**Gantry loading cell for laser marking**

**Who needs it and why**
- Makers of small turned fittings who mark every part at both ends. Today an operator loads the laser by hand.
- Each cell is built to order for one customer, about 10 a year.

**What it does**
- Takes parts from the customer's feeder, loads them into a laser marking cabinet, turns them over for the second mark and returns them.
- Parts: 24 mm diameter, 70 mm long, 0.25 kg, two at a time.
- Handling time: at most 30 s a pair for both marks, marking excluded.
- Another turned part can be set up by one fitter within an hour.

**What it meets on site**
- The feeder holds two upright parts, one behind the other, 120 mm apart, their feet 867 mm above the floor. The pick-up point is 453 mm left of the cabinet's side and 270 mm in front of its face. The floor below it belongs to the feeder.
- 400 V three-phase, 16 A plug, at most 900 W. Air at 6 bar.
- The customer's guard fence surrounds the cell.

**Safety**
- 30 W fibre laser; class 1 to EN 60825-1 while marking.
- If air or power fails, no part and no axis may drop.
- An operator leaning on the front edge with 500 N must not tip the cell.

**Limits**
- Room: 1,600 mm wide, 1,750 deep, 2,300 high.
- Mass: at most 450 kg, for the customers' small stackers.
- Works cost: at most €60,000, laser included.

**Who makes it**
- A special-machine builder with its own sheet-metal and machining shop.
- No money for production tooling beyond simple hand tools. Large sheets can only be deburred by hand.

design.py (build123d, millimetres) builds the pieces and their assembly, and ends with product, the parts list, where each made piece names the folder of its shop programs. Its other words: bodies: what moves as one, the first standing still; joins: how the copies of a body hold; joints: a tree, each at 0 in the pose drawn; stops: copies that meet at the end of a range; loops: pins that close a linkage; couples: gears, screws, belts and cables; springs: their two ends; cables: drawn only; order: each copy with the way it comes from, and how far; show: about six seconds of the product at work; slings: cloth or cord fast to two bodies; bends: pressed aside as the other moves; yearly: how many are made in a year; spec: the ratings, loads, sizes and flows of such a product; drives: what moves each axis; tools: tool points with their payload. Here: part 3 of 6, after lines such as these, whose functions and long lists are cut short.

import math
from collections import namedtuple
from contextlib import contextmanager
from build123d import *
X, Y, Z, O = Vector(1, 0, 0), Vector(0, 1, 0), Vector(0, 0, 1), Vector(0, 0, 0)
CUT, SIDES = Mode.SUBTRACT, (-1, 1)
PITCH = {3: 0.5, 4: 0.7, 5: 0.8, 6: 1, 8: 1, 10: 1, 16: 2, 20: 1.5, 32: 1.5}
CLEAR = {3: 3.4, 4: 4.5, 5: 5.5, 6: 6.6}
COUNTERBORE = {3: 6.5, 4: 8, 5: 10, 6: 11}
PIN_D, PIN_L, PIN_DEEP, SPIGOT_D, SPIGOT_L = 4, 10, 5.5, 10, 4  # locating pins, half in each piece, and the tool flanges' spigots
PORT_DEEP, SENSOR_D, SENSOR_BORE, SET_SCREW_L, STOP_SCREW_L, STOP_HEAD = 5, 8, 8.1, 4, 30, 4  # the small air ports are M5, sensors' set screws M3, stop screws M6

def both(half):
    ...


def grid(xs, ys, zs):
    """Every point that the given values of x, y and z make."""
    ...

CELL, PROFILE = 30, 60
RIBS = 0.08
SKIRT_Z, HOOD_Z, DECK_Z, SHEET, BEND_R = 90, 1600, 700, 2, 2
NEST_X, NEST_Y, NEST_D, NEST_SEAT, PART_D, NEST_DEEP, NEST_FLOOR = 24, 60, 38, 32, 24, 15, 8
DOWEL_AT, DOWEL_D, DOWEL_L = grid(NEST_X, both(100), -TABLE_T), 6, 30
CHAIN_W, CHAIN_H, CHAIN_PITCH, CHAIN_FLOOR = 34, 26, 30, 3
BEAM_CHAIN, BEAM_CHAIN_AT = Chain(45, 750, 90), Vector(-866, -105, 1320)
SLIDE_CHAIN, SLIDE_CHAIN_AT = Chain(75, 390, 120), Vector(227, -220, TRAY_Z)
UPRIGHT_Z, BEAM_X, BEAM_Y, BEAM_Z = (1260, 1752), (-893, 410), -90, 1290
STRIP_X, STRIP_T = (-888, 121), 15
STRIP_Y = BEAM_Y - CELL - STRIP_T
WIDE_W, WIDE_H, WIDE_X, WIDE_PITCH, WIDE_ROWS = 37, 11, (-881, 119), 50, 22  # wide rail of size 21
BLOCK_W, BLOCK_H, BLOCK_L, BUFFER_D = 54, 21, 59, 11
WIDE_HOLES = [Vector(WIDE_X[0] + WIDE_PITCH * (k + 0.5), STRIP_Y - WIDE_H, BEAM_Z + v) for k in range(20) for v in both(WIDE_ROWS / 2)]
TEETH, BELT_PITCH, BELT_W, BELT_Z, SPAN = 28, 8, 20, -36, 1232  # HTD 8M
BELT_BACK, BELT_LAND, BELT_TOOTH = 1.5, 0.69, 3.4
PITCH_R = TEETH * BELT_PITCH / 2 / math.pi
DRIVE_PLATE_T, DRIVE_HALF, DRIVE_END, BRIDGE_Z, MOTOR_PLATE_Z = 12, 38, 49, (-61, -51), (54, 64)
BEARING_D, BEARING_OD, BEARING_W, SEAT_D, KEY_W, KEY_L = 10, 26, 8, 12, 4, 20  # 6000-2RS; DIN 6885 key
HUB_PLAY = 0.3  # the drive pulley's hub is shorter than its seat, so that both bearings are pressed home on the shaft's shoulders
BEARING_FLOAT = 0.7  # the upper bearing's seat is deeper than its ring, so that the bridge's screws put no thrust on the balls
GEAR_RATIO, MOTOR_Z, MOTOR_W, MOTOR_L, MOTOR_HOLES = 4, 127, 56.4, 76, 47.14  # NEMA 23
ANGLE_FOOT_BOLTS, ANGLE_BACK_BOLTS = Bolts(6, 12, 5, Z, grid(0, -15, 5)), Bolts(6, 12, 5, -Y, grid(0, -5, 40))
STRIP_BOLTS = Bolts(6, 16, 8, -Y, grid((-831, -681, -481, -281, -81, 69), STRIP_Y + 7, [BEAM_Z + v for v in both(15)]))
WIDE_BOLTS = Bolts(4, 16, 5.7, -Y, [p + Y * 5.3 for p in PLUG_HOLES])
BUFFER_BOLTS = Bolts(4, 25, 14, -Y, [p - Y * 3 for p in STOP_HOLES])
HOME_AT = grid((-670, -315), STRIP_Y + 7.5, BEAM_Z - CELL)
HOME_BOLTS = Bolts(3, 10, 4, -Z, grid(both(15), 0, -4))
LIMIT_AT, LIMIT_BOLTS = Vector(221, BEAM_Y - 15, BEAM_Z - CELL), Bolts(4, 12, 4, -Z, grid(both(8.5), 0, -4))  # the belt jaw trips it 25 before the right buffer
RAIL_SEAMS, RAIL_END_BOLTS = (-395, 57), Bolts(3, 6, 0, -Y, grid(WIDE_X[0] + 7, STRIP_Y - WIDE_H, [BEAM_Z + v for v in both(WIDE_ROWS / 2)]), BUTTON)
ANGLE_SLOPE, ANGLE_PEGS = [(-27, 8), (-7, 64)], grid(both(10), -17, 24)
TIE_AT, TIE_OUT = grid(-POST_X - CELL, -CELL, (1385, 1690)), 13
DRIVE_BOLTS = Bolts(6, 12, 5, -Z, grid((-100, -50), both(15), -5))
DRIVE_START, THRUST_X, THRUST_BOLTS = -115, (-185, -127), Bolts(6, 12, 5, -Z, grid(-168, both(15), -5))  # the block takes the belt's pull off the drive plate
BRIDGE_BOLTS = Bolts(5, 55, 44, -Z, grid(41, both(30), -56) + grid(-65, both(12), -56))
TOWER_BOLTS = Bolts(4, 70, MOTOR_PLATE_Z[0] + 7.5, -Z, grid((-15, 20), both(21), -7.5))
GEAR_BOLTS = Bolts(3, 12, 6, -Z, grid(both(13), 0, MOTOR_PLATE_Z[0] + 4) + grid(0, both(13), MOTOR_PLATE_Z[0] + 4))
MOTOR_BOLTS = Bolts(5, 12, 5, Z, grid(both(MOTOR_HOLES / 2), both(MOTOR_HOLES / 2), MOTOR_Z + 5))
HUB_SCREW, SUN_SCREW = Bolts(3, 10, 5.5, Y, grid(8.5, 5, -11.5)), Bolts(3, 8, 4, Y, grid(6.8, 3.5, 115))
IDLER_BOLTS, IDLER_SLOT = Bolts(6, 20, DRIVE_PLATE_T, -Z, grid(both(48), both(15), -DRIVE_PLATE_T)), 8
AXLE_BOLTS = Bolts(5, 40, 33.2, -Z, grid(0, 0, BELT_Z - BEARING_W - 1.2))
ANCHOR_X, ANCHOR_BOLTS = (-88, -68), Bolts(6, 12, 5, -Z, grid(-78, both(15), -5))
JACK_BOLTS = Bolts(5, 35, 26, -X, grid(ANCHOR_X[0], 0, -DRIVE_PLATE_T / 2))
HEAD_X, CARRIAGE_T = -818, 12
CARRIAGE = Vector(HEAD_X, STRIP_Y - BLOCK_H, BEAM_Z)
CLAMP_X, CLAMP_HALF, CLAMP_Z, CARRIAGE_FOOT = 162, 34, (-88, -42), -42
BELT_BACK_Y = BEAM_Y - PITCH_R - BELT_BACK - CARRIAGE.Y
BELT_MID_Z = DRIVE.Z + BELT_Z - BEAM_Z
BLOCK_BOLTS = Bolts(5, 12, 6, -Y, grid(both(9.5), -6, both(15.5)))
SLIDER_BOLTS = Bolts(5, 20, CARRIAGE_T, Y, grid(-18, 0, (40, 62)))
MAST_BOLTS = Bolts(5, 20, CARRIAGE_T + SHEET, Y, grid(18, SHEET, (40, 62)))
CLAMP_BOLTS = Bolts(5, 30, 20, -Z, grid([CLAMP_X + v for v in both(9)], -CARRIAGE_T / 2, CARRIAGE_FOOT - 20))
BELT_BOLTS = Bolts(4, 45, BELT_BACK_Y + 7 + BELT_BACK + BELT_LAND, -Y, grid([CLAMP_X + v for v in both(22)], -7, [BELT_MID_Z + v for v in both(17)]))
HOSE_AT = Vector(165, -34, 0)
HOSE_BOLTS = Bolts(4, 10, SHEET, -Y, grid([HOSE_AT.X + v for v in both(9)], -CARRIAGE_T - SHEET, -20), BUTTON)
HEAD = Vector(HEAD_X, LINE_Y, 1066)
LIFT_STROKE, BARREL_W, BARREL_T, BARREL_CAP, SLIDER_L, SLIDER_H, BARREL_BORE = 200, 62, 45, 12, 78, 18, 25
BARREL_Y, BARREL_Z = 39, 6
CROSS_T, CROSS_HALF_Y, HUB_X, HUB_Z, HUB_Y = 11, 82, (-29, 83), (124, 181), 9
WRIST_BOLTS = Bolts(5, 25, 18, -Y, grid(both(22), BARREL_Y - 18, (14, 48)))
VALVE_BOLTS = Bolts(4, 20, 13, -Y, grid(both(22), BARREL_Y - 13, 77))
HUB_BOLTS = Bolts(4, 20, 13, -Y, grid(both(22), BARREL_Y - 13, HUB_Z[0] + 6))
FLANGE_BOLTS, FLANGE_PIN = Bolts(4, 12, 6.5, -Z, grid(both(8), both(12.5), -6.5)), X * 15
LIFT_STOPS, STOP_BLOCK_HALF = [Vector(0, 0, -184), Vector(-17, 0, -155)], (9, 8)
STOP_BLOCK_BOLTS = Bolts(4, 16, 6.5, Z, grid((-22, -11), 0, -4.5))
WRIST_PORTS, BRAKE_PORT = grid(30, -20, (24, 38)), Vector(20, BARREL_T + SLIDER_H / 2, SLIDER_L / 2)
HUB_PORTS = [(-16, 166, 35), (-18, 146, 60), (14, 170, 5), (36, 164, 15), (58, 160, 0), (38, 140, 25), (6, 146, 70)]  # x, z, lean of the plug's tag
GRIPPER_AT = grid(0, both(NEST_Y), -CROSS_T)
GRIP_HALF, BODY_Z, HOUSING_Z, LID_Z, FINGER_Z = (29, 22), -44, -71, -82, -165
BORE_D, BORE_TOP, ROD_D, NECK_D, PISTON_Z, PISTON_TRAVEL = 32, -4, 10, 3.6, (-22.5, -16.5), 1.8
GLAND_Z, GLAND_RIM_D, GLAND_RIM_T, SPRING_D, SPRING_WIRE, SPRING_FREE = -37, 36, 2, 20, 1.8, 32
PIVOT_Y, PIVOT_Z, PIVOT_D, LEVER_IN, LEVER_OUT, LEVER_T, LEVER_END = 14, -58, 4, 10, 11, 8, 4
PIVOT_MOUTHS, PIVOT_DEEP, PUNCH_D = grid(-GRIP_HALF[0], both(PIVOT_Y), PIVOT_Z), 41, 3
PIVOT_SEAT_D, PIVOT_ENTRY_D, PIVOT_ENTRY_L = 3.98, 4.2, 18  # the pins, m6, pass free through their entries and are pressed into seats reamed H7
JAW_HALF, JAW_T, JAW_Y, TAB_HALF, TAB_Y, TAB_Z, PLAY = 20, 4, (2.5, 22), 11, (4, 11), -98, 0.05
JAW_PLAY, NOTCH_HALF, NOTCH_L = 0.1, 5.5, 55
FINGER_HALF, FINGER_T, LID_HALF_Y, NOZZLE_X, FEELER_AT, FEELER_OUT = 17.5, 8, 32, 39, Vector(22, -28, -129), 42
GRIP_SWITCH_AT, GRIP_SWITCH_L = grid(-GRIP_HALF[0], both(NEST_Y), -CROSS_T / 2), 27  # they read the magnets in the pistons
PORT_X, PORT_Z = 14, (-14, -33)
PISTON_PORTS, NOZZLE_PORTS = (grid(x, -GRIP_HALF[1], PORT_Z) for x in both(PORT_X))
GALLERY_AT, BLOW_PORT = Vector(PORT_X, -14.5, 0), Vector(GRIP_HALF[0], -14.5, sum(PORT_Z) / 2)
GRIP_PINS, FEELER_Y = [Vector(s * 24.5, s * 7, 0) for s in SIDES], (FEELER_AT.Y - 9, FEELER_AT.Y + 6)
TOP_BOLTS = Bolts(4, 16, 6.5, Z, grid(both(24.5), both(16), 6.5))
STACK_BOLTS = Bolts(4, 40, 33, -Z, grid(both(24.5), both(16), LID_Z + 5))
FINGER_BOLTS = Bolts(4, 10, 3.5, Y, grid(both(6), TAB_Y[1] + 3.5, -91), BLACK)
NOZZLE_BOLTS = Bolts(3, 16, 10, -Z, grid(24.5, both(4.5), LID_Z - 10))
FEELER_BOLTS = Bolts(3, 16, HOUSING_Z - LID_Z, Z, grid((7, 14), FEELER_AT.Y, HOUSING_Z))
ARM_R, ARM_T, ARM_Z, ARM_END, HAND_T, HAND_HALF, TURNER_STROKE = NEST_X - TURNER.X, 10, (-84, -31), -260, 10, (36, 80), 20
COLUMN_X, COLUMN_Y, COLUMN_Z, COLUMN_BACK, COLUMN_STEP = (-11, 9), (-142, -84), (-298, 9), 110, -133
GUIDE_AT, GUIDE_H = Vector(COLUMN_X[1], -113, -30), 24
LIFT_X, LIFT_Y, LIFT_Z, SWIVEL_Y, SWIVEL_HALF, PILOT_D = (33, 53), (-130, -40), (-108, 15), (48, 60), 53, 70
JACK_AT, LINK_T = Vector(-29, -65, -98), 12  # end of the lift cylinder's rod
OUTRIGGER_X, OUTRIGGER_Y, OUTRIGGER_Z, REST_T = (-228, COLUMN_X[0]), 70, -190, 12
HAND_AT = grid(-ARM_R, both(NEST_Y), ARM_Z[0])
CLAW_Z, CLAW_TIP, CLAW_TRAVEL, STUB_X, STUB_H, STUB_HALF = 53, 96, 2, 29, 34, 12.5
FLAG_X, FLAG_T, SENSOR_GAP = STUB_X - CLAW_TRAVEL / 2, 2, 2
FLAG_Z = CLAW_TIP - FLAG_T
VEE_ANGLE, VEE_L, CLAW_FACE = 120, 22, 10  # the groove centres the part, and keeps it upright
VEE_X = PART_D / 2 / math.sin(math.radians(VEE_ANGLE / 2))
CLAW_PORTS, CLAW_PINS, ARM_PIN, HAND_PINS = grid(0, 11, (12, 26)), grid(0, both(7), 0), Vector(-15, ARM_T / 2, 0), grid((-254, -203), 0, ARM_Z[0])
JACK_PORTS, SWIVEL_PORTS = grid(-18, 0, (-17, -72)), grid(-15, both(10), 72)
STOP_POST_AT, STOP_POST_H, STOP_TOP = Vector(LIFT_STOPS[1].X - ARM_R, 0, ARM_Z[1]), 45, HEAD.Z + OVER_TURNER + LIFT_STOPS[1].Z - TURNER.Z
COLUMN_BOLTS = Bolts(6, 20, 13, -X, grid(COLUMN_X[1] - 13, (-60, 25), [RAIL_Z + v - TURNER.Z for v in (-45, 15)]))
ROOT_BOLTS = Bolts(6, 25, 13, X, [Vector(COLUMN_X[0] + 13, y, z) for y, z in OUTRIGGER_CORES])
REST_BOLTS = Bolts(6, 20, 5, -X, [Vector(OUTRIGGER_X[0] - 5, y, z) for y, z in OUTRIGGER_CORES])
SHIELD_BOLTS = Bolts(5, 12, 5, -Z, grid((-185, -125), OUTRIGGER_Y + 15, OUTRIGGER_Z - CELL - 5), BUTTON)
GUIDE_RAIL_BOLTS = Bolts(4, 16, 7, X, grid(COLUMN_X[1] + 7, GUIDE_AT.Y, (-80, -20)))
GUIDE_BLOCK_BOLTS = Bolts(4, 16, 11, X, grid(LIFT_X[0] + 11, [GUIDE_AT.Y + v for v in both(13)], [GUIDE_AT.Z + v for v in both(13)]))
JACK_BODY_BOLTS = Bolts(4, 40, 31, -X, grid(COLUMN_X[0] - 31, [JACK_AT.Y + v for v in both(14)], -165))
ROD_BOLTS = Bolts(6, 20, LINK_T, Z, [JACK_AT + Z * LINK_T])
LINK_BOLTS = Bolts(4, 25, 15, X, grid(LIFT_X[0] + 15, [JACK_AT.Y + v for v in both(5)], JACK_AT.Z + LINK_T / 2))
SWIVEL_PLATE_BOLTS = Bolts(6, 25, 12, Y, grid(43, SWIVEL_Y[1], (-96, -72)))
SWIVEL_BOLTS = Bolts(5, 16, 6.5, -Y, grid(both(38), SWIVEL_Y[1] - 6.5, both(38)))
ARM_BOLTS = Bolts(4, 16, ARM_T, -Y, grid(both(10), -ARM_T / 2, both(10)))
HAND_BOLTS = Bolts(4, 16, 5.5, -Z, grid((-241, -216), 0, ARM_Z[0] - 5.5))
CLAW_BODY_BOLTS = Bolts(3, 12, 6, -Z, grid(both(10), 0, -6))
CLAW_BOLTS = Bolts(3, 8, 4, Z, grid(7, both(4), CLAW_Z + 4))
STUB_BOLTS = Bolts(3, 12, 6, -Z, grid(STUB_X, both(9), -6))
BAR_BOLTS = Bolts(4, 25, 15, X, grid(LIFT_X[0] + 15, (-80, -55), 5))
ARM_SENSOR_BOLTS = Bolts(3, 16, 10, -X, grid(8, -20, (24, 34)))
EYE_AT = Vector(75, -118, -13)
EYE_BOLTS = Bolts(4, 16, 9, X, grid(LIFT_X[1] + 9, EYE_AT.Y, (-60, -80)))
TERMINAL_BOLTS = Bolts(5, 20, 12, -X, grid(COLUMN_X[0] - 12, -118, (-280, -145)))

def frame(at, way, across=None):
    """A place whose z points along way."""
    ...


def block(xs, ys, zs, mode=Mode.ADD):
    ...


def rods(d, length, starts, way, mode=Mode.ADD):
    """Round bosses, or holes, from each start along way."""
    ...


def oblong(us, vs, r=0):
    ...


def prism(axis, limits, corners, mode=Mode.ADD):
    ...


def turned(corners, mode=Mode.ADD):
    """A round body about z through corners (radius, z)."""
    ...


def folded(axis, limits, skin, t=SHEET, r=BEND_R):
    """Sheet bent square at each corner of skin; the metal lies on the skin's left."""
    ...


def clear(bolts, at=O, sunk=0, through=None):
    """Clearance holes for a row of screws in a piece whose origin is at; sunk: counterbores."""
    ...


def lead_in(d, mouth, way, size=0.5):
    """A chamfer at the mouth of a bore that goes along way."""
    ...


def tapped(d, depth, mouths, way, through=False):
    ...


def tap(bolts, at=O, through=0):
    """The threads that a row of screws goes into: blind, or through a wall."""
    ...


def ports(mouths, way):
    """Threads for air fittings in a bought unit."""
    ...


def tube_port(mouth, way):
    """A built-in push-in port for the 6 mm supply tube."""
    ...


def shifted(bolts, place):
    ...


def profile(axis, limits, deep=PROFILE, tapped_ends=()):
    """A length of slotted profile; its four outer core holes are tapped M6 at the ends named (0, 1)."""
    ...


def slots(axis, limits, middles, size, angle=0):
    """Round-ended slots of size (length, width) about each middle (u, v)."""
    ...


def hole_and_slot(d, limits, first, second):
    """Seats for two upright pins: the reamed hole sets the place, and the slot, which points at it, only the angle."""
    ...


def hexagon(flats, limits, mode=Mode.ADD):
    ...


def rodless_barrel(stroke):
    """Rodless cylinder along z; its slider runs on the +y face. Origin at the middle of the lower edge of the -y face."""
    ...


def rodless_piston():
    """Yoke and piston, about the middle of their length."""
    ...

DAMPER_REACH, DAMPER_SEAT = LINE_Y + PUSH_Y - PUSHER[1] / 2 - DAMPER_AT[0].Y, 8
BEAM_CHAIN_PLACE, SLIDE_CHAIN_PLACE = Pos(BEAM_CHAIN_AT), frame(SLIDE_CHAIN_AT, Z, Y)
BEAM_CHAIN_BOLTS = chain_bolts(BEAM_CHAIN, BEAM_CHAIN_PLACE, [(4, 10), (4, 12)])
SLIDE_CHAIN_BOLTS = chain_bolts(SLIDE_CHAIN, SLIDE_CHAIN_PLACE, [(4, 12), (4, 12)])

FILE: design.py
def energy_chain(chain, bolts, place):
    """Origin under the middle of the bend; both runs go along +x."""
    # The links are drawn as one piece
    r, h, count = chain.radius, CHAIN_H / 2, round(math.pi * chain.radius / CHAIN_PITCH)
    pins = [(x, h, 0, -1) for x in range(chain.lower, 0, -CHAIN_PITCH)]
    pins += [(-r * math.sin(a), h + r - r * math.cos(a), -math.sin(a), -math.cos(a)) for a in (math.pi * k / count for k in range(count + 1))]
    pins += [(x, h + 2 * r, 0, 1) for x in range(CHAIN_PITCH, chain.upper + 1, CHAIN_PITCH)]

    def edge(side):
        corners = []
        for k, (x, z, u, w) in enumerate(pins):
            notch = [(-1, h), (0, h - 3), (1, h)] if 0 < k < len(pins) - 1 else [(0, h)]
            corners += [(x + side * u * out + w * on, z + side * w * out - u * on) for on, out in notch]
        return corners

    with BuildPart() as p:
        for s in SIDES:
            prism(Y, sorted((s * CHAIN_W / 2, s * (CHAIN_W / 2 - 4))), edge(1) + edge(-1)[::-1])
        bars = []
        for a, b in list(zip(pins, pins[1:]))[1:-1]:
            out = Vector(a[2] + b[2], 0, a[3] + b[3]).normalized()
            bars += [frame(Vector(a[0] + b[0], 0, a[1] + b[1]) / 2 + out * v, out, Y) for v in both(h - 2)]
        with Locations(*bars):
            Box(CHAIN_W - 6, 14, 2.5)
        for run, z in ((chain.lower, 0), (chain.upper, 2 * r)):
            block((run - 33, run), both(CHAIN_W / 2 - 1), (z, z + CHAIN_FLOOR))
        rods(12, 1, [Vector(x, -CHAIN_W / 2, z) for x, z, *_ in pins[1:-1]], Y, CUT)
        rods(12, 1, [Vector(x, CHAIN_W / 2, z) for x, z, *_ in pins[1:-1]], -Y, CUT)
        top = 2 * r + CHAIN_H
        prism(Y, both(CHAIN_W / 2), [(chain.upper - 20, top), (chain.upper, top), (chain.upper, top - 20)], CUT)  # the end link tapers
        for row in bolts:
            clear(shifted(row, place.inverse()))
    return p.part


def make_beam_chain():
    return energy_chain(BEAM_CHAIN, BEAM_CHAIN_BOLTS, BEAM_CHAIN_PLACE)


def make_slide_chain():
    return energy_chain(SLIDE_CHAIN, SLIDE_CHAIN_BOLTS, SLIDE_CHAIN_PLACE)


# ======================================================================== beam, belt drive and carriage
def make_upright():
    with BuildPart() as p:
        profile(Z, UPRIGHT_Z)
    return p.part


def make_beam():
    with BuildPart() as p:
        profile(X, BEAM_X)
    return p.part


STRIP_AT = Vector(0, STRIP_Y, BEAM_Z)


def make_rail_strip():
    with BuildPart() as p:
        block(STRIP_X, (0, STRIP_T), both(CELL))
        clear(STRIP_BOLTS, STRIP_AT, sunk=8)
        tap(WIDE_BOLTS, STRIP_AT, through=STRIP_T)
        tap(BUFFER_BOLTS, STRIP_AT, through=STRIP_T)
        for q in HOME_AT:
            tap(HOME_BOLTS, STRIP_AT - q)
    return p.part


def bearing_seat(face_z, way, room=0):
    rods(BEARING_OD, BEARING_W + room, [Z * face_z], way, CUT)
    rods(20, DRIVE_PLATE_T, [Z * face_z], way, CUT)
    lead_in(BEARING_OD, Z * face_z, way)


def make_drive_plate():
    with BuildPart() as p:
        prism(Z, (-DRIVE_PLATE_T, 0), [(DRIVE_START, -25), (-100, -DRIVE_HALF), (DRIVE_END, -DRIVE_HALF, 2), (DRIVE_END, DRIVE_HALF, 2), (-100, DRIVE_HALF), (DRIVE_START, 25)])
        bearing_seat(-DRIVE_PLATE_T, Z, BEARING_FLOAT)
        clear(DRIVE_BOLTS, sunk=8)
        tap(BRIDGE_BOLTS, through=DRIVE_PLATE_T)
        clear(TOWER_BOLTS, sunk=5)
    return p.part


def make_bearing_bridge():
    with BuildPart() as p:
        prism(Z, BRIDGE_Z, [(-76, -20), (-32, -DRIVE_HALF), (DRIVE_END, -DRIVE_HALF, 2), (DRIVE_END, DRIVE_HALF, 2), (-32, DRIVE_HALF), (-76, 20)])
        bearing_seat(BRIDGE_Z[1], -Z)
        clear(BRIDGE_BOLTS, sunk=7)
    return p.part


def make_motor_plate():
    with BuildPart() as p:
        prism(Z, MOTOR_PLATE_Z, oblong((-21, 27), both(28), 2))
        rods(16, 10, [Z * MOTOR_PLATE_Z[0]], Z, CUT)
        tap(TOWER_BOLTS, through=10)
        clear(GEAR_BOLTS, sunk=5)
    return p.part


def spacer(bore, length):
    with BuildPart() as p:
        turned([(bore / 2, 0), (5, 0), (5, length), (bore / 2, length)])
    return p.part


def make_bridge_spacer():
    return spacer(6, -DRIVE_PLATE_T - BRIDGE_Z[1])


def make_motor_spacer():
    return spacer(5, MOTOR_PLATE_Z[0])


SHAFT_Z, COUPLING_Z = (BRIDGE_Z[1] - BEARING_W, 22), (10, 44)


def make_pulley_shaft():
    with BuildPart() as p:
        (low, top), r, seat = SHAFT_Z, BEARING_D / 2 + 0.005, SEAT_D / 2 - 0.01  # journals k5, pulley seat g6
        turned([(0, low), (r - 0.5, low), (r, low + 0.5), (r, BRIDGE_Z[1]), (seat, BRIDGE_Z[1]), (seat, -DRIVE_PLATE_T), (r, -DRIVE_PLATE_T), (r, top - 0.5), (r - 0.5, top), (0, top)])
        slots(X, (SEAT_D / 2 - 2.5, SEAT_D / 2), [(0, BELT_Z)], (KEY_L, KEY_W), 90)
    return p.part


def make_idler_plate():  # slots let the jack screw draw it along the beam
    with BuildPart() as p:
        prism(Z, (-DRIVE_PLATE_T, 0), oblong(both(62), both(27), 3))
        slots(Z, (-DRIVE_PLATE_T, 0), [(q.X, q.Y) for q in IDLER_BOLTS.seats], (CLEAR[6] + IDLER_SLOT, CLEAR[6]))
        tap(AXLE_BOLTS, through=DRIVE_PLATE_T)
        tap(JACK_BOLTS)
    return p.part


def make_idler_axle():
    with BuildPart() as p:
        low, high, r = BELT_Z - BEARING_W + 0.2, BELT_Z + BEARING_W, BEARING_D / 2 - 0.005
        turned([(CLEAR[5] / 2, low), (r - 0.4, low), (r, low + 0.4), (r, high), (7, high), (7, -DRIVE_PLATE_T), (CLEAR[5] / 2, -DRIVE_PLATE_T)])
    return p.part

def make_tension_block():
    with BuildPart() as p:
        prism(Z, (-DRIVE_PLATE_T, 0), oblong(ANCHOR_X, both(27), 2))
        clear(ANCHOR_BOLTS, sunk=8)
        clear(JACK_BOLTS)
    return p.part


THRUST_AT = Vector(THRUST_X[1], 0, -DRIVE_PLATE_T / 2)


def make_thrust_block():
    with BuildPart() as p:
        prism(Z, (-DRIVE_PLATE_T, 0), oblong(THRUST_X, both(27), 2))
        clear(THRUST_BOLTS, sunk=8)
        tapped(6, 25, [THRUST_AT], -X)
    return p.part


def make_carriage_plate():
    with BuildPart() as p:
        prism(Y, (-CARRIAGE_T, 0), [(-32, CARRIAGE_FOOT, 2), (CLAMP_X + 22, CARRIAGE_FOOT, 2), (CLAMP_X + 22, 8, 2), (41, 8, 6), (41, 51, 2), (30, 72, 2), (-32, 72, 2)])
        clear(BLOCK_BOLTS, sunk=7)
        clear(SLIDER_BOLTS)
        clear(MAST_BOLTS)
        tap(CLAMP_BOLTS)
        tap(HOSE_BOLTS, through=CARRIAGE_T)
    return p.part


def make_belt_clamp():
    with BuildPart() as p:
        block((CLAMP_X - CLAMP_HALF, CLAMP_X + CLAMP_HALF), (-CARRIAGE_T, BELT_BACK_Y), CLAMP_Z)
        clear(CLAMP_BOLTS, sunk=30)
        clear(BELT_BOLTS, sunk=6)
    return p.part


def make_belt_jaw():  # its grooves take eight teeth, four of each end of the belt
    with BuildPart() as p:
        face = BELT_BACK_Y + BELT_BACK + BELT_LAND
        block((CLAMP_X - CLAMP_HALF, CLAMP_X + CLAMP_HALF), (face, face + 10), (CLAMP_Z[0], CLAMP_Z[1] - 2))
        slots(Y, (face, face + BELT_TOOTH + 0.2), [(CLAMP_X + BELT_PITCH * (k - 3.5), BELT_MID_Z) for k in range(8)], (BELT_W + 6, 5.4), 90)
        tap(BELT_BOLTS, through=10)
    return p.part


def make_chain_mast():
    with BuildPart() as p:
        top, back = BEAM_CHAIN_AT.Z + 2 * BEAM_CHAIN.radius - CARRIAGE.Z, BEAM_CHAIN_AT.Y + CHAIN_W / 2 - CARRIAGE.Y
        folded(X, (9, 43), [(back, top), (0, top), (0, 32)])
        prism(Z, (top - SHEET, top), oblong((43, 93), (back - CHAIN_W, back)))  # tongue for the cable ties
        clear(MAST_BOLTS)
        clear(BEAM_CHAIN_BOLTS[1], CARRIAGE, through=CHAIN_FLOOR + SHEET)
    return p.part


def make_hose_bracket():
    with BuildPart() as p:
        folded(X, (HOSE_AT.X - 17, HOSE_AT.X + 17), [(-CARRIAGE_T, -32), (-CARRIAGE_T, 0), (HOSE_AT.Y - 17, 0)])
        clear(HOSE_BOLTS)
        rods(20.2, SHEET, [HOSE_AT], -Z, CUT)
    return p.part


# Bought for the beam
def make_beam_angle():  # die-cast bracket
    with BuildPart() as p:
        prism(X, both(14.7), [(0, 0), (-27, 0), *ANGLE_SLOPE, (0, 64)])
        clear(ANGLE_FOOT_BOLTS, sunk=36)
        rods(COUNTERBORE[6], 60, ANGLE_FOOT_BOLTS.seats, Z, CUT)
        clear(ANGLE_BACK_BOLTS, sunk=30)
        rods(4, 25, ANGLE_PEGS, Z, CUT)
    return p.part


def make_angle_cover():
    with BuildPart() as p:
        (foot, low), (tip, high) = ANGLE_SLOPE
        prism(X, both(14.7), [*ANGLE_SLOPE, (tip - 1.5, high), (foot, low + 4)])
        rods(4 + RIBS, 10, ANGLE_PEGS, Z)
    return p.part


def make_cable_tie():  # on its adhesive base
    with BuildPart() as p:
        block((-3.5, 0), both(7), both(7))
        rods(21.4, 4, [Vector(-TIE_OUT, 0, -2)], Z)
        rods(19, 4, [Vector(-TIE_OUT, 0, -2)], Z, CUT)
    return p.part


def wide_section(play):
    w, h = WIDE_W / 2 + play, WIDE_H + play
    half = [(0, w), (-5, w), (-6.5, w - 1.5), (-8, w), (1 - h, w), (-h, w - 1)]
    return half + [(y, -z) for y, z in half[::-1]]


def make_wide_rail():
    with BuildPart() as p:
        prism(X, WIDE_X, wide_section(0))
        rods(CLEAR[4], WIDE_H, [q - STRIP_AT for q in WIDE_HOLES], Y, CUT)
        rods(7.5, 5.3, [q - STRIP_AT for q in WIDE_HOLES], Y, CUT)
        tap(RAIL_END_BOLTS, STRIP_AT)
        for x in RAIL_SEAMS:  # its three lengths are butted, and drawn as one
            block((x - 0.2, x + 0.2), (-WIDE_H, 0.4 - WIDE_H), both(WIDE_W / 2), CUT)
    return p.part


def make_wide_block():  # origin on its face
    with BuildPart() as p:
        block(both(21), (0, BLOCK_H - 3), both(BLOCK_W / 2))
        block(both(BLOCK_L / 2), (0.5, BLOCK_H - 3), both(BLOCK_W / 2 - 0.5))  # ball returns and wipers
        prism(X, both(BLOCK_L / 2), [(y + BLOCK_H, z) for y, z in wide_section(0.05)], CUT)
        rods(5, 7, [q + Y * 6 for q in BLOCK_BOLTS.seats], Y, CUT)
    return p.part


def make_rail_plug():
    with BuildPart() as p:
        rods(7.5 + RIBS, 1.1, [O], -Z)
    return p.part


def make_buffer():  # its spigot takes the blow in the rail's counterbore
    with BuildPart() as p:
        turned([(CLEAR[4] / 2, -5.2), (3.72, -5.2), (3.72, 0), (BUFFER_D / 2, 0), (BUFFER_D / 2, 8), (3.7, 8), (3.7, 3), (CLEAR[4] / 2, 3)])
    return p.part


def make_home_switch():
    with BuildPart() as p:
        block(both(25), both(6), (-10, 0))  # the belt clamp passes 2 below it
        clear(HOME_BOLTS, sunk=6)
    return p.part


def make_limit_switch():
    with BuildPart() as p:
        block(both(14), (-7.5, 8), (-24, 0))
        rods(8, 0.5, [Vector(9, -7.5, -19)], -Y)  # its face; the belt jaw passes 2 before it
        clear(LIMIT_BOLTS, sunk=20)
    return p.part


DUCT_X = (-82, BEAM_X[1])


def make_duct():
    with BuildPart() as p:
        prism(X, DUCT_X, oblong(both(14), (0, 22), 1.5))
        prism(X, DUCT_X, oblong(both(12.5), (1.5, 20.5)), CUT)
        slots(Y, (12, 14), [(DUCT_X[0] + 15 + 25 * k, 11) for k in range(19)], (17, 11), 90)
    return p.part


TOOTH = [(-2.6, 0), (-1.5, BELT_TOOTH), (1.5, BELT_TOOTH), (2.6, 0)]  # along the belt, and in from its land


def on_belt(s, inward):
    """The point s along the pitch line, clockwise from the back of the idler."""
    r, half = PITCH_R - inward, SPAN + math.pi * PITCH_R
    lap, s = divmod(s, half)
    x, y = (s - SPAN / 2, r) if s < SPAN else (SPAN / 2 + r * math.sin((s - SPAN) / PITCH_R), r * math.cos((s - SPAN) / PITCH_R))
    return (-x, -y) if lap else (x, y)


def make_belt():  # cut from the roll; its ends meet in the clamp
    with BuildPart() as p:
        with BuildSketch():
            SlotCenterToCenter(SPAN, 2 * (PITCH_R + BELT_BACK))
            Polygon(*[on_belt((k + 0.5) * BELT_PITCH + u, BELT_LAND + h) for k in range(2 * SPAN // BELT_PITCH + TEETH) for u, h in TOOTH][::-1], align=None, mode=CUT)
        extrude(amount=BELT_W / 2, both=True)
    return p.part


def pulley():
    r, w = PITCH_R - BELT_LAND, BELT_W / 2 + 1
    rim = [((k + 0.5) * BELT_PITCH + 1.1 * u, r - 1.05 * h) for k in range(TEETH) for u, h in TOOTH]
    prism(Z, both(w), [(out * math.sin(s / PITCH_R), out * math.cos(s / PITCH_R)) for s, out in rim])
    rods(76, 1.5, grid(0, 0, (w, -w - 1.5)), Z)


def make_drive_pulley():
    with BuildPart() as p:
        pulley()
        low, high = BRIDGE_Z[1] - BELT_Z, -DRIVE_PLATE_T - BELT_Z - HUB_PLAY
        turned([(0, low), (7.4, low), (7.4, low + 1), (18, low + 1), (18, high - 1), (7.4, high - 1), (7.4, high), (0, high)])
        rods(SEAT_D, high - low, [Z * low], Z, CUT)
        block((0, SEAT_D / 2 + 1.8), both(KEY_W / 2 + 0.01), (low, high), CUT)
    return p.part


def make_idler_pulley():
    with BuildPart() as p:
        pulley()
        rods(BEARING_OD - 0.01, 21, [Z * BEARING_W], -Z, CUT)  # M7
        rods(22, 5, [Z * BEARING_W], Z, CUT)
    return p.part


def make_key():
    with BuildPart() as p:
        with BuildSketch(Plane.YZ.offset(SEAT_D / 2 - 2.5)):
            SlotOverall(KEY_L, KEY_W, rotation=90)
        extrude(amount=KEY_W)
    return p.part


def make_inner_ring():
    with BuildPart() as p:
        turned(oblong((BEARING_D / 2, 7.55), (0, BEARING_W)))
    return p.part


def make_outer_ring():
    with BuildPart() as p:
        turned([(7.6, 0.3), (11, 0.3), (11, 0), (BEARING_OD / 2, 0), (BEARING_OD / 2, BEARING_W), (11, BEARING_W), (11, BEARING_W - 0.3), (7.6, BEARING_W - 0.3)])
    return p.part


def make_axle_washer():
    with BuildPart() as p:
        turned(oblong((2.65, 7.5), (0, 1.2)))
    return p.part


def make_coupling_hub():
    """Clamping hub with two claws; origin in the middle of the coupling."""
    with BuildPart() as p:
        turned(oblong((BEARING_D / 2, 12.5), (-17, -5.5)))
        for s in SIDES:
            prism(Z, (-5.5, 4.5), [(-2, s * 5.5), (-4.5, s * 11.5), (4.5, s * 11.5), (2, s * 5.5)])
        block((0, 13), both(0.5), (-17, -5.5), CUT)
        clear(HUB_SCREW, sunk=8)
        tap(HUB_SCREW, through=10)
    return p.part


def make_coupling_spider():
    with BuildPart() as p:
        rods(24, 11, [-Z * 5.5], Z)
        rods(10.5, 11, [-Z * 5.5], Z, CUT)
        for s in SIDES:
            claw = [(s * 5.5, -2), (s * 11.5, -4.5), (s * 13, -5), (s * 13, 5), (s * 11.5, 4.5), (s * 5.5, 2)]
            prism(Z, (-4.5, 5.5), claw, CUT)
            prism(Z, (-5.5, 4.5), [(v, u) for u, v in claw], CUT)
    return p.part


def make_gearbox():
    with BuildPart() as p:
        low = MOTOR_PLATE_Z[1]
        turned([(5.05, low - 3), (7.95, low - 3), (7.95, low), (16, low), (16, low + 11), (18, low + 11), (18, MOTOR_Z - 25), (12, MOTOR_Z - 25), (12, low + 12), (5.05, low + 12)])
        tap(GEAR_BOLTS)
    return p.part


def make_gearbox_flange():
    with BuildPart() as p:
        prism(Z, (MOTOR_Z - 25, MOTOR_Z), oblong(both(30), both(30), 3))
        turned([(0, MOTOR_Z - 25), (10, MOTOR_Z - 25), (10, MOTOR_Z - 21), (13, MOTOR_Z - 21), (13, MOTOR_Z - 2), (19.1, MOTOR_Z - 2), (19.1, MOTOR_Z), (0, MOTOR_Z)], CUT)  # NEMA 23 pilot
        rods(7, 30, SUN_SCREW.seats, Y, CUT)  # for the key of the clamping screw
        tap(MOTOR_BOLTS)
    return p.part


def make_gearbox_output():  # shaft and planet carrier
    with BuildPart() as p:
        turned([(0, 32), (5, 32), (5, 76.1), (11.9, 76.1), (11.9, 92), (0, 92)])
    return p.part


def make_gearbox_input():  # sun gear and its clamping hub
    with BuildPart() as p:
        turned([(0, 92.2), (5, 92.2), (5, 96), (11.5, 96), (11.5, 101.9), (9.9, 101.9), (9.9, 122), (4, 122), (4, 105), (0, 105)])
        block((0, 10), both(0.5), (107, 122), CUT)
        clear(SUN_SCREW, sunk=8)
        tap(SUN_SCREW, through=10)
    return p.part


def make_motor():
    """Stator with end caps and the encoder's cover; origin on its flange."""
    with BuildPart() as p:
        prism(Z, (0, MOTOR_L), oblong(both(MOTOR_W / 2), both(MOTOR_W / 2), 4))
        rods(38.1, 1.6, [O], -Z)
        corners = [q - Z * MOTOR_Z for q in MOTOR_BOLTS.seats]
        rods(5.1, 5, corners, -Z, CUT)
        for q in corners:
            block((q.X * 0.78, q.X * 1.3), (q.Y * 0.78, q.Y * 1.3), (5, MOTOR_L), CUT)
        turned([(0, -2), (4.05, -2), (4.05, 9.9), (17.5, 9.9), (17.5, 54.1), (4.05, 54.1), (4.05, 66), (0, 66)], CUT)
    return p.part


def make_motor_rotor():
    with BuildPart() as p:
        turned([(0, -21), (4, -21), (4, 10), (17.3, 10), (17.3, 54), (4, 54), (4, 65), (0, 65)])
    return p.part


def make_motor_plug():
    with BuildPart() as p:
        block(both(9), (-MOTOR_W / 2 - 5, -MOTOR_W / 2), (MOTOR_L - 9, MOTOR_L - 1))
    return p.part


# ======================================================================== head and grippers
def make_cross_plate():
    with BuildPart() as p:
        x, y = GRIP_HALF[0], CROSS_HALF_Y
        prism(Z, (-CROSS_T, 0), [(-x, -y, 2), (x, -y, 2), (x, y, 2), (-x, y, 2), (-x, 12, 6), (-70, 12, 2), (-70, -12, 2), (-x, -12, 6)])
        clear(FLANGE_BOLTS, sunk=5)
        rods(SPIGOT_D, CROSS_T, [O], -Z, CUT)
        rods(PIN_D, PIN_DEEP, [FLANGE_PIN], -Z, CUT)
        clear(STOP_BLOCK_BOLTS, sunk=5)
        rods(8, CROSS_T, [X * -58], -Z, CUT)  # for the tie of the cable loop
        rods(5, 10, GRIP_SWITCH_AT, X, CUT)
        rods(5 - PITCH[5], GRIP_HALF[0], GRIP_SWITCH_AT, X, CUT)
        rods(8, CROSS_T, GRIPPER_AT, Z, CUT)  # the switches' tips lie in these
        for q in GRIPPER_AT:
            clear(TOP_BOLTS, -q, sunk=5)
            hole_and_slot(PIN_D, (-CROSS_T, 0), *[q + v for v in GRIP_PINS])
    return p.part


STOP_SEATS = [q + Z * (DAMPER_REACH - DAMPER_SEAT) for q in LIFT_STOPS]


def make_stop_block():  # hangs between the grippers, and carries the lift's two shock absorbers
    with BuildPart() as p:
        (long, short), x = STOP_SEATS, STOP_BLOCK_HALF[0]
        prism(Y, both(STOP_BLOCK_HALF[1]), [(x, -CROSS_T), (x, long.Z), (-x, long.Z), (-x, short.Z), (short.X - x, short.Z), (short.X - x, -CROSS_T)])
        tap(STOP_BLOCK_BOLTS)
        tapped(10, 22, STOP_SEATS, Z)
    return p.part


def gripper_outline(half_y=GRIP_HALF[1]):
    return oblong(both(GRIP_HALF[0]), both(half_y), 1.5)


def make_gripper_body():
    with BuildPart() as p:
        prism(Z, (BODY_Z, 0), gripper_outline())
        rods(BORE_D, BORE_TOP - BODY_Z, [Z * BODY_Z], Z, CUT)
        rods(GLAND_RIM_D + 0.2, GLAND_RIM_T, [Z * BODY_Z], Z, CUT)
        lead_in(BORE_D, Z * (BODY_Z + GLAND_RIM_T), Z, 0.6)
        tap(TOP_BOLTS)
        tap(STACK_BOLTS)
        rods(PIN_D, PIN_DEEP, GRIP_PINS, -Z, CUT)
        tapped(5, 5.5, PISTON_PORTS + NOZZLE_PORTS, Y)
        rods(2.5, 19, PISTON_PORTS, Y, CUT)
        tapped(4, 6, [GALLERY_AT], -Z)  # for its plug
        rods(4 - PITCH[4], 1 - PORT_Z[1], [GALLERY_AT], -Z, CUT)
        tapped(5, 5.5, [BLOW_PORT], -X)
        rods(2.5, BLOW_PORT.X - PORT_X, [BLOW_PORT], -X, CUT)
    return p.part


PISTON_RING_Z, GLAND_RING_Z, ROD_RING_Z = sum(PISTON_Z) / 2, GLAND_Z - 2.6, GLAND_Z - 3.5
MAGNET_D, MAGNET_T, NOSE_Z = 6, 3, BORE_TOP - PISTON_TRAVEL
PISTON_D, PISTON_ROD_D, ROD_Z = BORE_D - 2 * PLAY, ROD_D - 0.04, (PIVOT_Z - 5, GLAND_Z + PISTON_TRAVEL)


def groove(outer, root, z, wide):
    return [(outer, z - wide / 2), (root, z - wide / 2), (root, z + wide / 2), (outer, z + wide / 2)]


def make_piston(grinding_stock=0):
    """Piston and rod in one; the levers' inner ends lie in the rod's neck."""
    with BuildPart() as p:
        r, rod, (end, hub) = PISTON_D / 2 + grinding_stock, PISTON_ROD_D / 2 + grinding_stock, ROD_Z
        turned([(0, end), (rod - 0.5, end), (rod, end + 0.5), *groove(rod, NECK_D / 2, PIVOT_Z, LEVER_END + JAW_PLAY), *groove(rod, 3.75, ROD_RING_Z, 2),
                (rod, hub), (6.5, hub), (6.5, PISTON_Z[0]), (r, PISTON_Z[0]), *groove(r, 14.3, PISTON_RING_Z, 2.6), (r, PISTON_Z[1]), (6, PISTON_Z[1]), (6, NOSE_Z), (0, NOSE_Z)])
        rods(MAGNET_D + 0.1, MAGNET_T + 0.2, [Z * NOSE_Z], -Z, CUT)
    return p.part


def make_sealing_flange():
    with BuildPart() as p:
        r, rim = BORE_D / 2 - 0.02, BODY_Z + GLAND_RIM_T
        turned([(ROD_D / 2, BODY_Z), (GLAND_RIM_D / 2, BODY_Z), (GLAND_RIM_D / 2, rim), (r, rim), *groove(r, 14.3, GLAND_RING_Z, 2.6), (r, GLAND_Z - 0.4), (r - 0.4, GLAND_Z), (ROD_D / 2, GLAND_Z)])
        lead_in(ROD_D, Z * GLAND_Z, -Z)  # for the rod's ring
    return p.part


def make_gripper_spring():
    with BuildPart() as p:
        turned(oblong((SPRING_D / 2 - SPRING_WIRE, SPRING_D / 2), (0, PISTON_Z[0] - GLAND_Z)))
    return p.part


def make_lever_housing():
    with BuildPart() as p:
        prism(Z, (HOUSING_Z, BODY_Z), gripper_outline())
        prism(Z, (HOUSING_Z, BODY_Z), oblong(both(LEVER_T / 2 + 0.1), both(21), 3.5), CUT)
        rods(ROD_D + 2, BODY_Z - HOUSING_Z, [Z * HOUSING_Z], Z, CUT)
        block(both(JAW_HALF + JAW_PLAY), both(GRIP_HALF[1]), (HOUSING_Z, HOUSING_Z + JAW_T + JAW_PLAY), CUT)
        rods(PIVOT_ENTRY_D, PIVOT_ENTRY_L, PIVOT_MOUTHS, X, CUT)
        rods(PIVOT_SEAT_D, PIVOT_DEEP, PIVOT_MOUTHS, X, CUT)
        rods(PUNCH_D, 2 * GRIP_HALF[0], PIVOT_MOUTHS, X, CUT)  # to drive the pins out
        clear(STACK_BOLTS)
    return p.part


def make_lever():
    """Bell crank; origin on its pivot. One round end lies in the rod's neck, the other in the jaw."""
    with BuildPart() as p:
        prism(X, both(LEVER_T / 2), [(-LEVER_IN, 1.1), (-LEVER_IN, -1.1), (-2.2, -2.2, 1.6), (-1.1, -LEVER_OUT), (1.1, -LEVER_OUT), (2.6, 0), (0, 2.6)])
        rods(7, LEVER_T, [X * -LEVER_T / 2], X)
        rods(LEVER_END, LEVER_T, [Vector(-LEVER_T / 2, -LEVER_IN, 0), Vector(-LEVER_T / 2, 0, -LEVER_OUT)], X)
        rods(PIVOT_D + PLAY, LEVER_T, [X * -LEVER_T / 2], X, CUT)
    return p.part


def make_jaw():
    with BuildPart() as p:
        block(both(JAW_HALF), JAW_Y, (HOUSING_Z, HOUSING_Z + JAW_T))
        block(both(TAB_HALF), TAB_Y, (TAB_Z, HOUSING_Z))
        slots(Z, (HOUSING_Z, HOUSING_Z + JAW_T), [(0, PIVOT_Y)], (LEVER_T + 5, LEVER_END + JAW_PLAY))
        tap(FINGER_BOLTS, through=TAB_Y[1] - TAB_Y[0])
    return p.part


def make_gripper_lid():
    with BuildPart() as p:
        prism(Z, (LID_Z, HOUSING_Z), gripper_outline(LID_HALF_Y))
        prism(Z, (LID_Z, HOUSING_Z), oblong(both(TAB_HALF + 0.5), both(18.5), 4), CUT)
        clear(STACK_BOLTS, sunk=6)
        clear(FEELER_BOLTS)
        slots(Z, (LID_Z, HOUSING_Z), [(FEELER_AT.X, FEELER_AT.Y - 5)], (10 + SENSOR_D, SENSOR_D), 90)  # the feeler's lead goes straight up through it
        for s in SIDES:
            tap(shifted(NOZZLE_BOLTS, Rot(0, 0, 90 - 90 * s)))
    return p.part


def make_finger():
    with BuildPart() as p:
        block(both(FINGER_HALF), (TAB_Y[1], TAB_Y[1] + FINGER_T), (FINGER_Z, LID_Z - 1))
        prism(Y, (TAB_Y[1], TAB_Y[1] + 2), oblong(both(NOTCH_HALF), (FINGER_Z - 6, FINGER_Z + NOTCH_L), 5), CUT)  # its two edges centre the part
        clear(FINGER_BOLTS, sunk=5)
    return p.part


def make_nozzle_holder():
    with BuildPart() as p:
        prism(Z, (LID_Z - 26, LID_Z), oblong((20, 48), both(9), 1))
        clear(NOZZLE_BOLTS, sunk=17)
        tapped(5, 6, [Vector(NOZZLE_X, 0, LID_Z)], -Z, through=True)
        tapped(5, 6, [Vector(NOZZLE_X, 0, LID_Z - 26)], Z, through=True)
        rods(5 - PITCH[5], 26, [Vector(NOZZLE_X, 0, LID_Z)], -Z, CUT)
    return p.part


FEELER_CLAMP = FEELER_AT + Z * 6


def make_feeler_holder():
    with BuildPart() as p:
        prism(Y, FEELER_Y, [(2, LID_Z), (2, LID_Z - 13), (13, LID_Z - 13, 4), (13, FEELER_AT.Z), (29, FEELER_AT.Z), (29, LID_Z)])
        tap(FEELER_BOLTS)
        rods(SENSOR_BORE, LID_Z - FEELER_AT.Z, [FEELER_AT], Z, CUT)
        tapped(3, FEELER_AT.Y - FEELER_Y[0], [FEELER_CLAMP], -Y, through=True)
    return p.part


# Bought for the head
LIFT_BARREL = Pos(HEAD + Vector(0, BARREL_Y, BARREL_Z))
LIFT_SLIDER = LIFT_BARREL * Pos(0, 0, BARREL_CAP + LIFT_STROKE + SLIDER_L / 2)
LIFT_PORTS = grid(-BARREL_W / 2, 14, (106, 128))
ON_BARREL = (WRIST_BOLTS, VALVE_BOLTS, HUB_BOLTS)


def make_lift_barrel():
    with BuildPart() as p:
        length = rodless_barrel(LIFT_STROKE)
        for s in SIDES:
            block((s * (BARREL_W / 2 - 4), s * BARREL_W / 2), (BARREL_T - 10, BARREL_T - 5), (BARREL_CAP, length - BARREL_CAP), CUT)  # guide tracks
        for x in (-22, -6, 20):
            block((x - 2, x + 2), (0, 2.5), (190, length - 24), CUT)  # switch slots
        block((-22, -9), (0, 5), (length - 22, length - 8), CUT)  # cushioning screw's pocket
        block(both(BARREL_W / 2), (0, 0.5), (length - 24.5, length - 24), CUT)  # seam of the end cap
        rods(7, 2, [Vector(-14, 0, 192)], -Y)  # the switch's clamping screw
        for bolts in ON_BARREL:
            tap(bolts, Vector(0, BARREL_Y, BARREL_Z))
        ports(LIFT_PORTS, X)
    return p.part


def make_lift_slider():  # the brake is inside it: springs apply it, and air at its port lifts it
    with BuildPart() as p:
        block(both(BARREL_W / 2 + 4), (BARREL_T - 9.9, BARREL_T + SLIDER_H), both(SLIDER_L / 2))
        block(both(BARREL_W / 2 + 0.1), (BARREL_T - 5.1, BARREL_T + 0.1), both(SLIDER_L / 2), CUT)
        block(both(BARREL_W / 2 - 3.9), (0, BARREL_T), both(SLIDER_L / 2), CUT)
        rodless_piston()
        for bolts in (SLIDER_BOLTS, MAST_BOLTS):
            tap(shifted(bolts, LIFT_SLIDER.inverse() * Pos(CARRIAGE)))
        ports([BRAKE_PORT], -Z)
    return p.part


def make_wrist():
    with BuildPart() as p:
        prism(Z, (3, 59), oblong(both(30), both(BARREL_Y), 3))
        turned([(0, 3), (20.05, 3), (20.05, 10), (10.05, 10), (10.05, 20), (15, 20), (15, 42.1), (10.05, 42.1), (10.05, 52), (0, 52)], CUT)
        clear(WRIST_BOLTS, sunk=60)
        rods(10, 8, grid(-30, (-20, 0), 31), -X)  # shock absorbers
        ports(WRIST_PORTS, -X)
    return p.part


def spigot(face):
    """The corners of a tool flange's centring spigot, h7, with its lead-in."""
    r = SPIGOT_D / 2 - 0.01
    return [(0, face - SPIGOT_L), (r - 0.5, face - SPIGOT_L), (r, face - SPIGOT_L + 0.5), (r, face)]


def make_wrist_shaft():  # flange, pinion and its two journals
    with BuildPart() as p:
        turned([*spigot(0), (20, 0), (20, 9.9), (10, 9.9), (10, 20.1), (14.5, 20.1), (14.5, 42), (10, 42), (10, 51), (0, 51)])
        tap(FLANGE_BOLTS, through=7)
        rods(PIN_D, PIN_DEEP, [FLANGE_PIN], Z, CUT)
    return p.part


HEAD_VALVE_Y, HEAD_VALVE_Z = (-52, BARREL_Y), (62, 92)
# One fitting a tube: two below for the wrist, two on top for the lift, and on the right a pair for each gripper and a pair for the nozzles
WRIST_FITTINGS, LIFT_FITTINGS = grid((-6, 8), -46, HEAD_VALVE_Z[0]), grid((-18, -6), -15, HEAD_VALVE_Z[1])
GRIP_FITTINGS, HEAD_SUPPLY = grid(30, (-30, -15, 0), (68, 86)), Vector(-18, 0.5, HEAD_VALVE_Z[1])
HEAD_SILENCERS = grid((-11, 12), -44, HEAD_VALVE_Z[1])


def make_head_valves():
    with BuildPart() as p:
        block((-28, 30), HEAD_VALVE_Y, HEAD_VALVE_Z)
        for y in range(-37, 20, 15):
            block((-28, 30), (y - 0.4, y + 0.4), (HEAD_VALVE_Z[1] - 2, HEAD_VALVE_Z[1]), CUT)
        clear(VALVE_BOLTS, sunk=80)
        ports(WRIST_FITTINGS, Z)
        ports(LIFT_FITTINGS + HEAD_SILENCERS, -Z)
        ports(GRIP_FITTINGS, -X)
        tube_port(HEAD_SUPPLY, Z)
    return p.part


def make_head_coils():
    with BuildPart() as p:
        block((-48, -28), (HEAD_VALVE_Y[0], 22), (HEAD_VALVE_Z[0] + 4, HEAD_VALVE_Z[1] + 2))
        rods(10, 34, [Vector(-48, -44, 80)], -X)
    return p.part


def make_grip_switch():
    with BuildPart() as p:
        turned([(0, -GRIP_SWITCH_L), (2, -GRIP_SWITCH_L), (2, -8), (2.5, -8), (2.5, 0), (0, 0)])
        hexagon(7, (0, 6))
    return p.part


def make_silencer():
    with BuildPart() as p:
        turned([(0, -4), (2.5, -4), (2.5, 0), (4, 0), (4, 3), (2.5, 9), (0, 9)])
    return p.part


def make_hub():
    with BuildPart() as p:
        prism(Y, (HUB_Y, BARREL_Y), oblong(HUB_X, HUB_Z, 3))
        clear(HUB_BOLTS, sunk=20)
        rods(8, 7, [Vector(x, HUB_Y, z) for x, z, _ in HUB_PORTS], Y, CUT)
        rods(20, 10, [HUB_GLAND], -Z, CUT)
    return p.part


HUB_GLAND = Vector(65, 24, HUB_Z[1])


def make_hub_plug():  # M8 plug with its tag holder
    with BuildPart() as p:
        turned([(0, -6), (4, -6), (4, 0), (5, 0), (5, 16), (3, 22), (0, 22)])
        prism(Z, (22, 25), oblong(both(6), (-9, 9), 1.5))
    return p.part


def make_fitting():  # push-in, M5, for 4 mm tube
    with BuildPart() as p:
        turned([(1.25, -4), (2.5, -4), (2.5, 0), (4.5, 0), (4.5, 13), (2.1, 13), (2.1, 2), (1.25, 2)])
    return p.part


def make_collar():
    with BuildPart() as p:
        turned(oblong((2.1, 4.2), (0, 2.2)))
    return p.part


ELBOW_Z, ELBOW_REACH = 8, 14


def make_elbow():  # swivelling push-in elbow, M5; its tube leaves along +x
    with BuildPart() as p:
        turned([(0, -4), (2.5, -4), (2.5, 0), (5.5, 0), (5.5, 14), (0, 14)])
        rods(9, ELBOW_REACH, [Z * ELBOW_Z], X)
        rods(4.2, ELBOW_REACH, [Z * ELBOW_Z], X, CUT)
        rods(2.5, ELBOW_Z + 4, [-Z * 4], Z, CUT)
    return p.part


def make_throttle_knob():
    with BuildPart() as p:
        turned([(0, 14), (5.5, 14), (5.5, 17), (4, 17), (4, 22, 1), (0, 22)])
    return p.part


def make_nozzle():
    with BuildPart() as p:
        turned([(1, 5), (2.5, 5), (2.5, 0), (4, 0), (4, -44), (3, -47), (1, -47)])
    return p.part


def make_nozzle_tip():
    with BuildPart() as p:
        turned([(1, -47), (3, -47), (2.6, -53), (1, -54)])
    return p.part


def o_ring(bore, cord):
    with BuildPart() as p:
        Torus((bore + cord) / 2, cord / 2)
    return p.part


def make_piston_ring():
    return o_ring(28, 2)


def make_rod_ring():
    return o_ring(7, 1.5)


def pin(d, length):
    with BuildPart() as p:
        turned([(0, 0), (d * 0.4, 0), (d / 2, d * 0.1), (d / 2, length - d * 0.1), (d * 0.4, length), (0, length)])
    return p.part


def make_lever_pin():
    return pin(PIVOT_D, 20)


def make_dowel():
    return pin(DOWEL_D, DOWEL_L)


def make_locating_pin():
    return pin(PIN_D, PIN_L)


def make_magnet():
    with BuildPart() as p:
        rods(MAGNET_D, MAGNET_T, [O], Z)
    return p.part


# ======================================================================== turning station
def make_column():
    with BuildPart() as p:
        (front, back), (low, top) = COLUMN_Y, COLUMN_Z
        prism(X, COLUMN_X, [(front, low), (COLUMN_BACK, low), (COLUMN_BACK, COLUMN_STEP), (back, COLUMN_STEP, 10), (back, top - 5), (back - 5, top), (front + 5, top), (front, top - 5)])
        clear(COLUMN_BOLTS, sunk=8)
        clear(ROOT_BOLTS, sunk=8)
        for bolts in (GUIDE_RAIL_BOLTS, JACK_BODY_BOLTS, TERMINAL_BOLTS):
            tap(bolts)
    return p.part


def make_outrigger():
    with BuildPart() as p:
        profile(X, OUTRIGGER_X, tapped_ends=[0, 1])
    return p.part

def make_rest_plate():
    """Its nose reaches under the arm, which the lift comes down on."""
    with BuildPart() as p:
        (front, back), low, top = [OUTRIGGER_Y + v for v in both(CELL)], OUTRIGGER_Z - CELL, ARM_Z[0] - HAND_T
        nose = [(-12, top, 2), (-12, top - 12, 2), (front, top - 26, 6)]
        prism(X, (OUTRIGGER_X[0] - REST_T, OUTRIGGER_X[0]), [(front, low, 2), (back, low, 2), (back, top, 2), *nose])
        clear(REST_BOLTS, sunk=8)
    return p.part


def make_shield():
    with BuildPart() as p:
        prism(Z, (OUTRIGGER_Z - CELL - 5, OUTRIGGER_Z - CELL), oblong((-202, -108), (OUTRIGGER_Y - CELL, OUTRIGGER_Y + CELL), 3))
        clear(SHIELD_BOLTS)
    return p.part


def make_lift_plate():
    with BuildPart() as p:
        (front, back), (low, top) = LIFT_Y, LIFT_Z
        prism(X, LIFT_X, [(front - 4, low), (SWIVEL_Y[0], low), (SWIVEL_Y[0], -SWIVEL_HALF), (back, -SWIVEL_HALF, 10), (back, top - 5), (back - 5, top), (front + 1, top), (front - 4, top - 5)])
        for bolts in (GUIDE_BLOCK_BOLTS, LINK_BOLTS, BAR_BOLTS):
            clear(bolts, sunk=10)
        tap(SWIVEL_PLATE_BOLTS)
        tap(EYE_BOLTS)
    return p.part


def make_lift_link():
    with BuildPart() as p:
        block((JACK_AT.X - 12, LIFT_X[0]), (JACK_AT.Y - 10, JACK_AT.Y + 10), (JACK_AT.Z, JACK_AT.Z + LINK_T))
        clear(ROD_BOLTS)
        tap(LINK_BOLTS)
    return p.part


def make_swivel_plate():
    with BuildPart() as p:
        h, c = SWIVEL_HALF, SWIVEL_HALF - 11
        prism(Y, SWIVEL_Y, [(-h, -c), (-c, -h), (28, -h, 8), (28, LIFT_Z[0]), (h, LIFT_Z[0]), (h, c), (c, h), (-c, h), (-h, c)])
        rods(PILOT_D, SWIVEL_Y[1] - SWIVEL_Y[0], [Y * SWIVEL_Y[0]], Y, CUT)
        lead_in(PILOT_D, Y * SWIVEL_Y[1], -Y)
        clear(SWIVEL_BOLTS, sunk=6)
        clear(SWIVEL_PLATE_BOLTS)
    return p.part


def make_arm():
    with BuildPart() as p:
        prism(Y, both(ARM_T / 2), [(ARM_END, ARM_Z[0], 2), (20, ARM_Z[0], 20), (20, 20, 18), (-20, 20, 18), (-20, ARM_Z[1], 10), (ARM_END, ARM_Z[1], 2)])
        rods(21, ARM_T, grid((-158, -93), -ARM_T / 2, -55), Y, CUT)  # ways for the tubes
        rods(4.5, ARM_T, grid((-132, -112), -ARM_T / 2, -44), Y, CUT)  # for their ties
        clear(ARM_BOLTS)
        rods(SPIGOT_D, ARM_T, [Y * ARM_T / 2], -Y, CUT)
        rods(PIN_D, PIN_DEEP, [ARM_PIN], -Y, CUT)
        tap(HAND_BOLTS)
        rods(PIN_D, PIN_DEEP, HAND_PINS, Z, CUT)
        tapped(6, 12, [STOP_POST_AT], -Z)
    return p.part


def make_hand_plate():
    with BuildPart() as p:
        at = Vector(-ARM_R, 0, ARM_Z[0])
        prism(Z, (-HAND_T, 0), oblong(both(HAND_HALF[0]), both(HAND_HALF[1]), 2))
        clear(HAND_BOLTS, at, sunk=5)
        hole_and_slot(PIN_D, (-HAND_T, 0), *[q - at for q in HAND_PINS])
        for q in HAND_AT:
            rods(PIN_D, PIN_DEEP, [q - at + v for v in CLAW_PINS], -Z, CUT)
            rods(8.5, HAND_T, [q - at + X * v for v in both(STUB_X)], -Z, CUT)  # the sensors go in and out through these, with their leads
            for bolts in (CLAW_BODY_BOLTS, STUB_BOLTS, shifted(STUB_BOLTS, Rot(0, 0, 180))):
                clear(bolts, at - q, sunk=5)
    return p.part


def make_claw():
    with BuildPart() as p:
        back, relief, low = PART_D / 2 + 8, VEE_X + 0.5, CLAW_TIP - VEE_L
        flag = [(back, FLAG_Z, 2.5), (FLAG_X, FLAG_Z), (FLAG_X, CLAW_TIP)]
        prism(Y, both(8), [(3, CLAW_Z), (back, CLAW_Z), *flag, (CLAW_FACE, CLAW_TIP), (CLAW_FACE, low), (relief, low, 2.5), (relief, CLAW_Z + 4, 2.5), (3, CLAW_Z + 4)])
        half = (VEE_X - CLAW_FACE) * math.tan(math.radians(VEE_ANGLE / 2))
        prism(Z, (low - 4, CLAW_TIP), [(CLAW_FACE, -half), (VEE_X, 0), (CLAW_FACE, half)], CUT)
        clear(CLAW_BOLTS)
    return p.part


STUB_CLAMP = Vector(STUB_X, 0, STUB_H - 7)


def make_sensor_stub():
    with BuildPart() as p:
        prism(Z, (0, STUB_H), oblong((STUB_X - 6.5, STUB_X + 6.5), both(STUB_HALF), 1))
        tap(STUB_BOLTS)
        rods(SENSOR_BORE, STUB_H, [X * STUB_X], Z, CUT)
        tapped(3, STUB_HALF, [STUB_CLAMP], -Y, through=True)
    return p.part


def make_sensor_bar():
    with BuildPart() as p:
        prism(X, (18, LIFT_X[0]), [(-92, -4), (-45, -4), (-45, 16, 6), (-12, 16), (-12, 41), (-88, 41), (-92, 37)])
        tap(BAR_BOLTS, through=15)
        tap(ARM_SENSOR_BOLTS)
    return p.part


def make_eye_bracket():
    with BuildPart() as p:
        prism(Y, (EYE_AT.Y - 10, EYE_AT.Y + 10), [(LIFT_X[1], -88), (LIFT_X[1] + 9, -88), (LIFT_X[1] + 9, EYE_AT.Z - 18, 3), (EYE_AT.X + 11, EYE_AT.Z - 18), (EYE_AT.X + 11, EYE_AT.Z), (LIFT_X[1], EYE_AT.Z)])
        clear(EYE_BOLTS)
        tapped(10, 18, [EYE_AT], -Z, through=True)
    return p.part


# Bought for the turning station
def guide_section(play):
    half = [(0, 7.5 + play), (6, 7.5 + play), (7.5, 5.5 + play), (9, 7.5 + play), (12.5 + play, 7.5 + play)]
    return half + [(u, -v) for u, v in half[::-1]]


def make_turner_rail():  # size 15
    with BuildPart() as p:
        prism(Z, (-70, 50), guide_section(0))
        clear(GUIDE_RAIL_BOLTS, GUIDE_AT, sunk=6)
    return p.part


def make_turner_block():
    with BuildPart() as p:
        block((4.5, GUIDE_H), both(17), both(20))
        prism(Z, both(20), guide_section(0.05), CUT)
        tap(GUIDE_BLOCK_BOLTS, GUIDE_AT, through=6)
    return p.part


def make_turner_wiper():
    with BuildPart() as p:
        block((4.5, GUIDE_H - 0.5), both(16.7), both(4.25))
        prism(Z, both(5), guide_section(0.1), CUT)
    return p.part


def make_turner_cylinder():  # compact cylinder, bore 20; origin at its rod's end
    with BuildPart() as p:
        prism(Z, (-80, -5), oblong(both(18), both(18), 3))
        turned([(0, -60), (10, -60), (10, -50 + TURNER_STROKE), (5.05, -50 + TURNER_STROKE), (5.05, 0), (0, 0)], CUT)
        clear(JACK_BODY_BOLTS, JACK_AT, sunk=6)
        ports(JACK_PORTS, X)
    return p.part


def make_turner_rod():
    with BuildPart() as p:
        turned([(0, -60), (9.95, -60), (9.95, -50), (5, -50), (5, 0), (3, 0), (3, -11), (0, -11)])
    return p.part
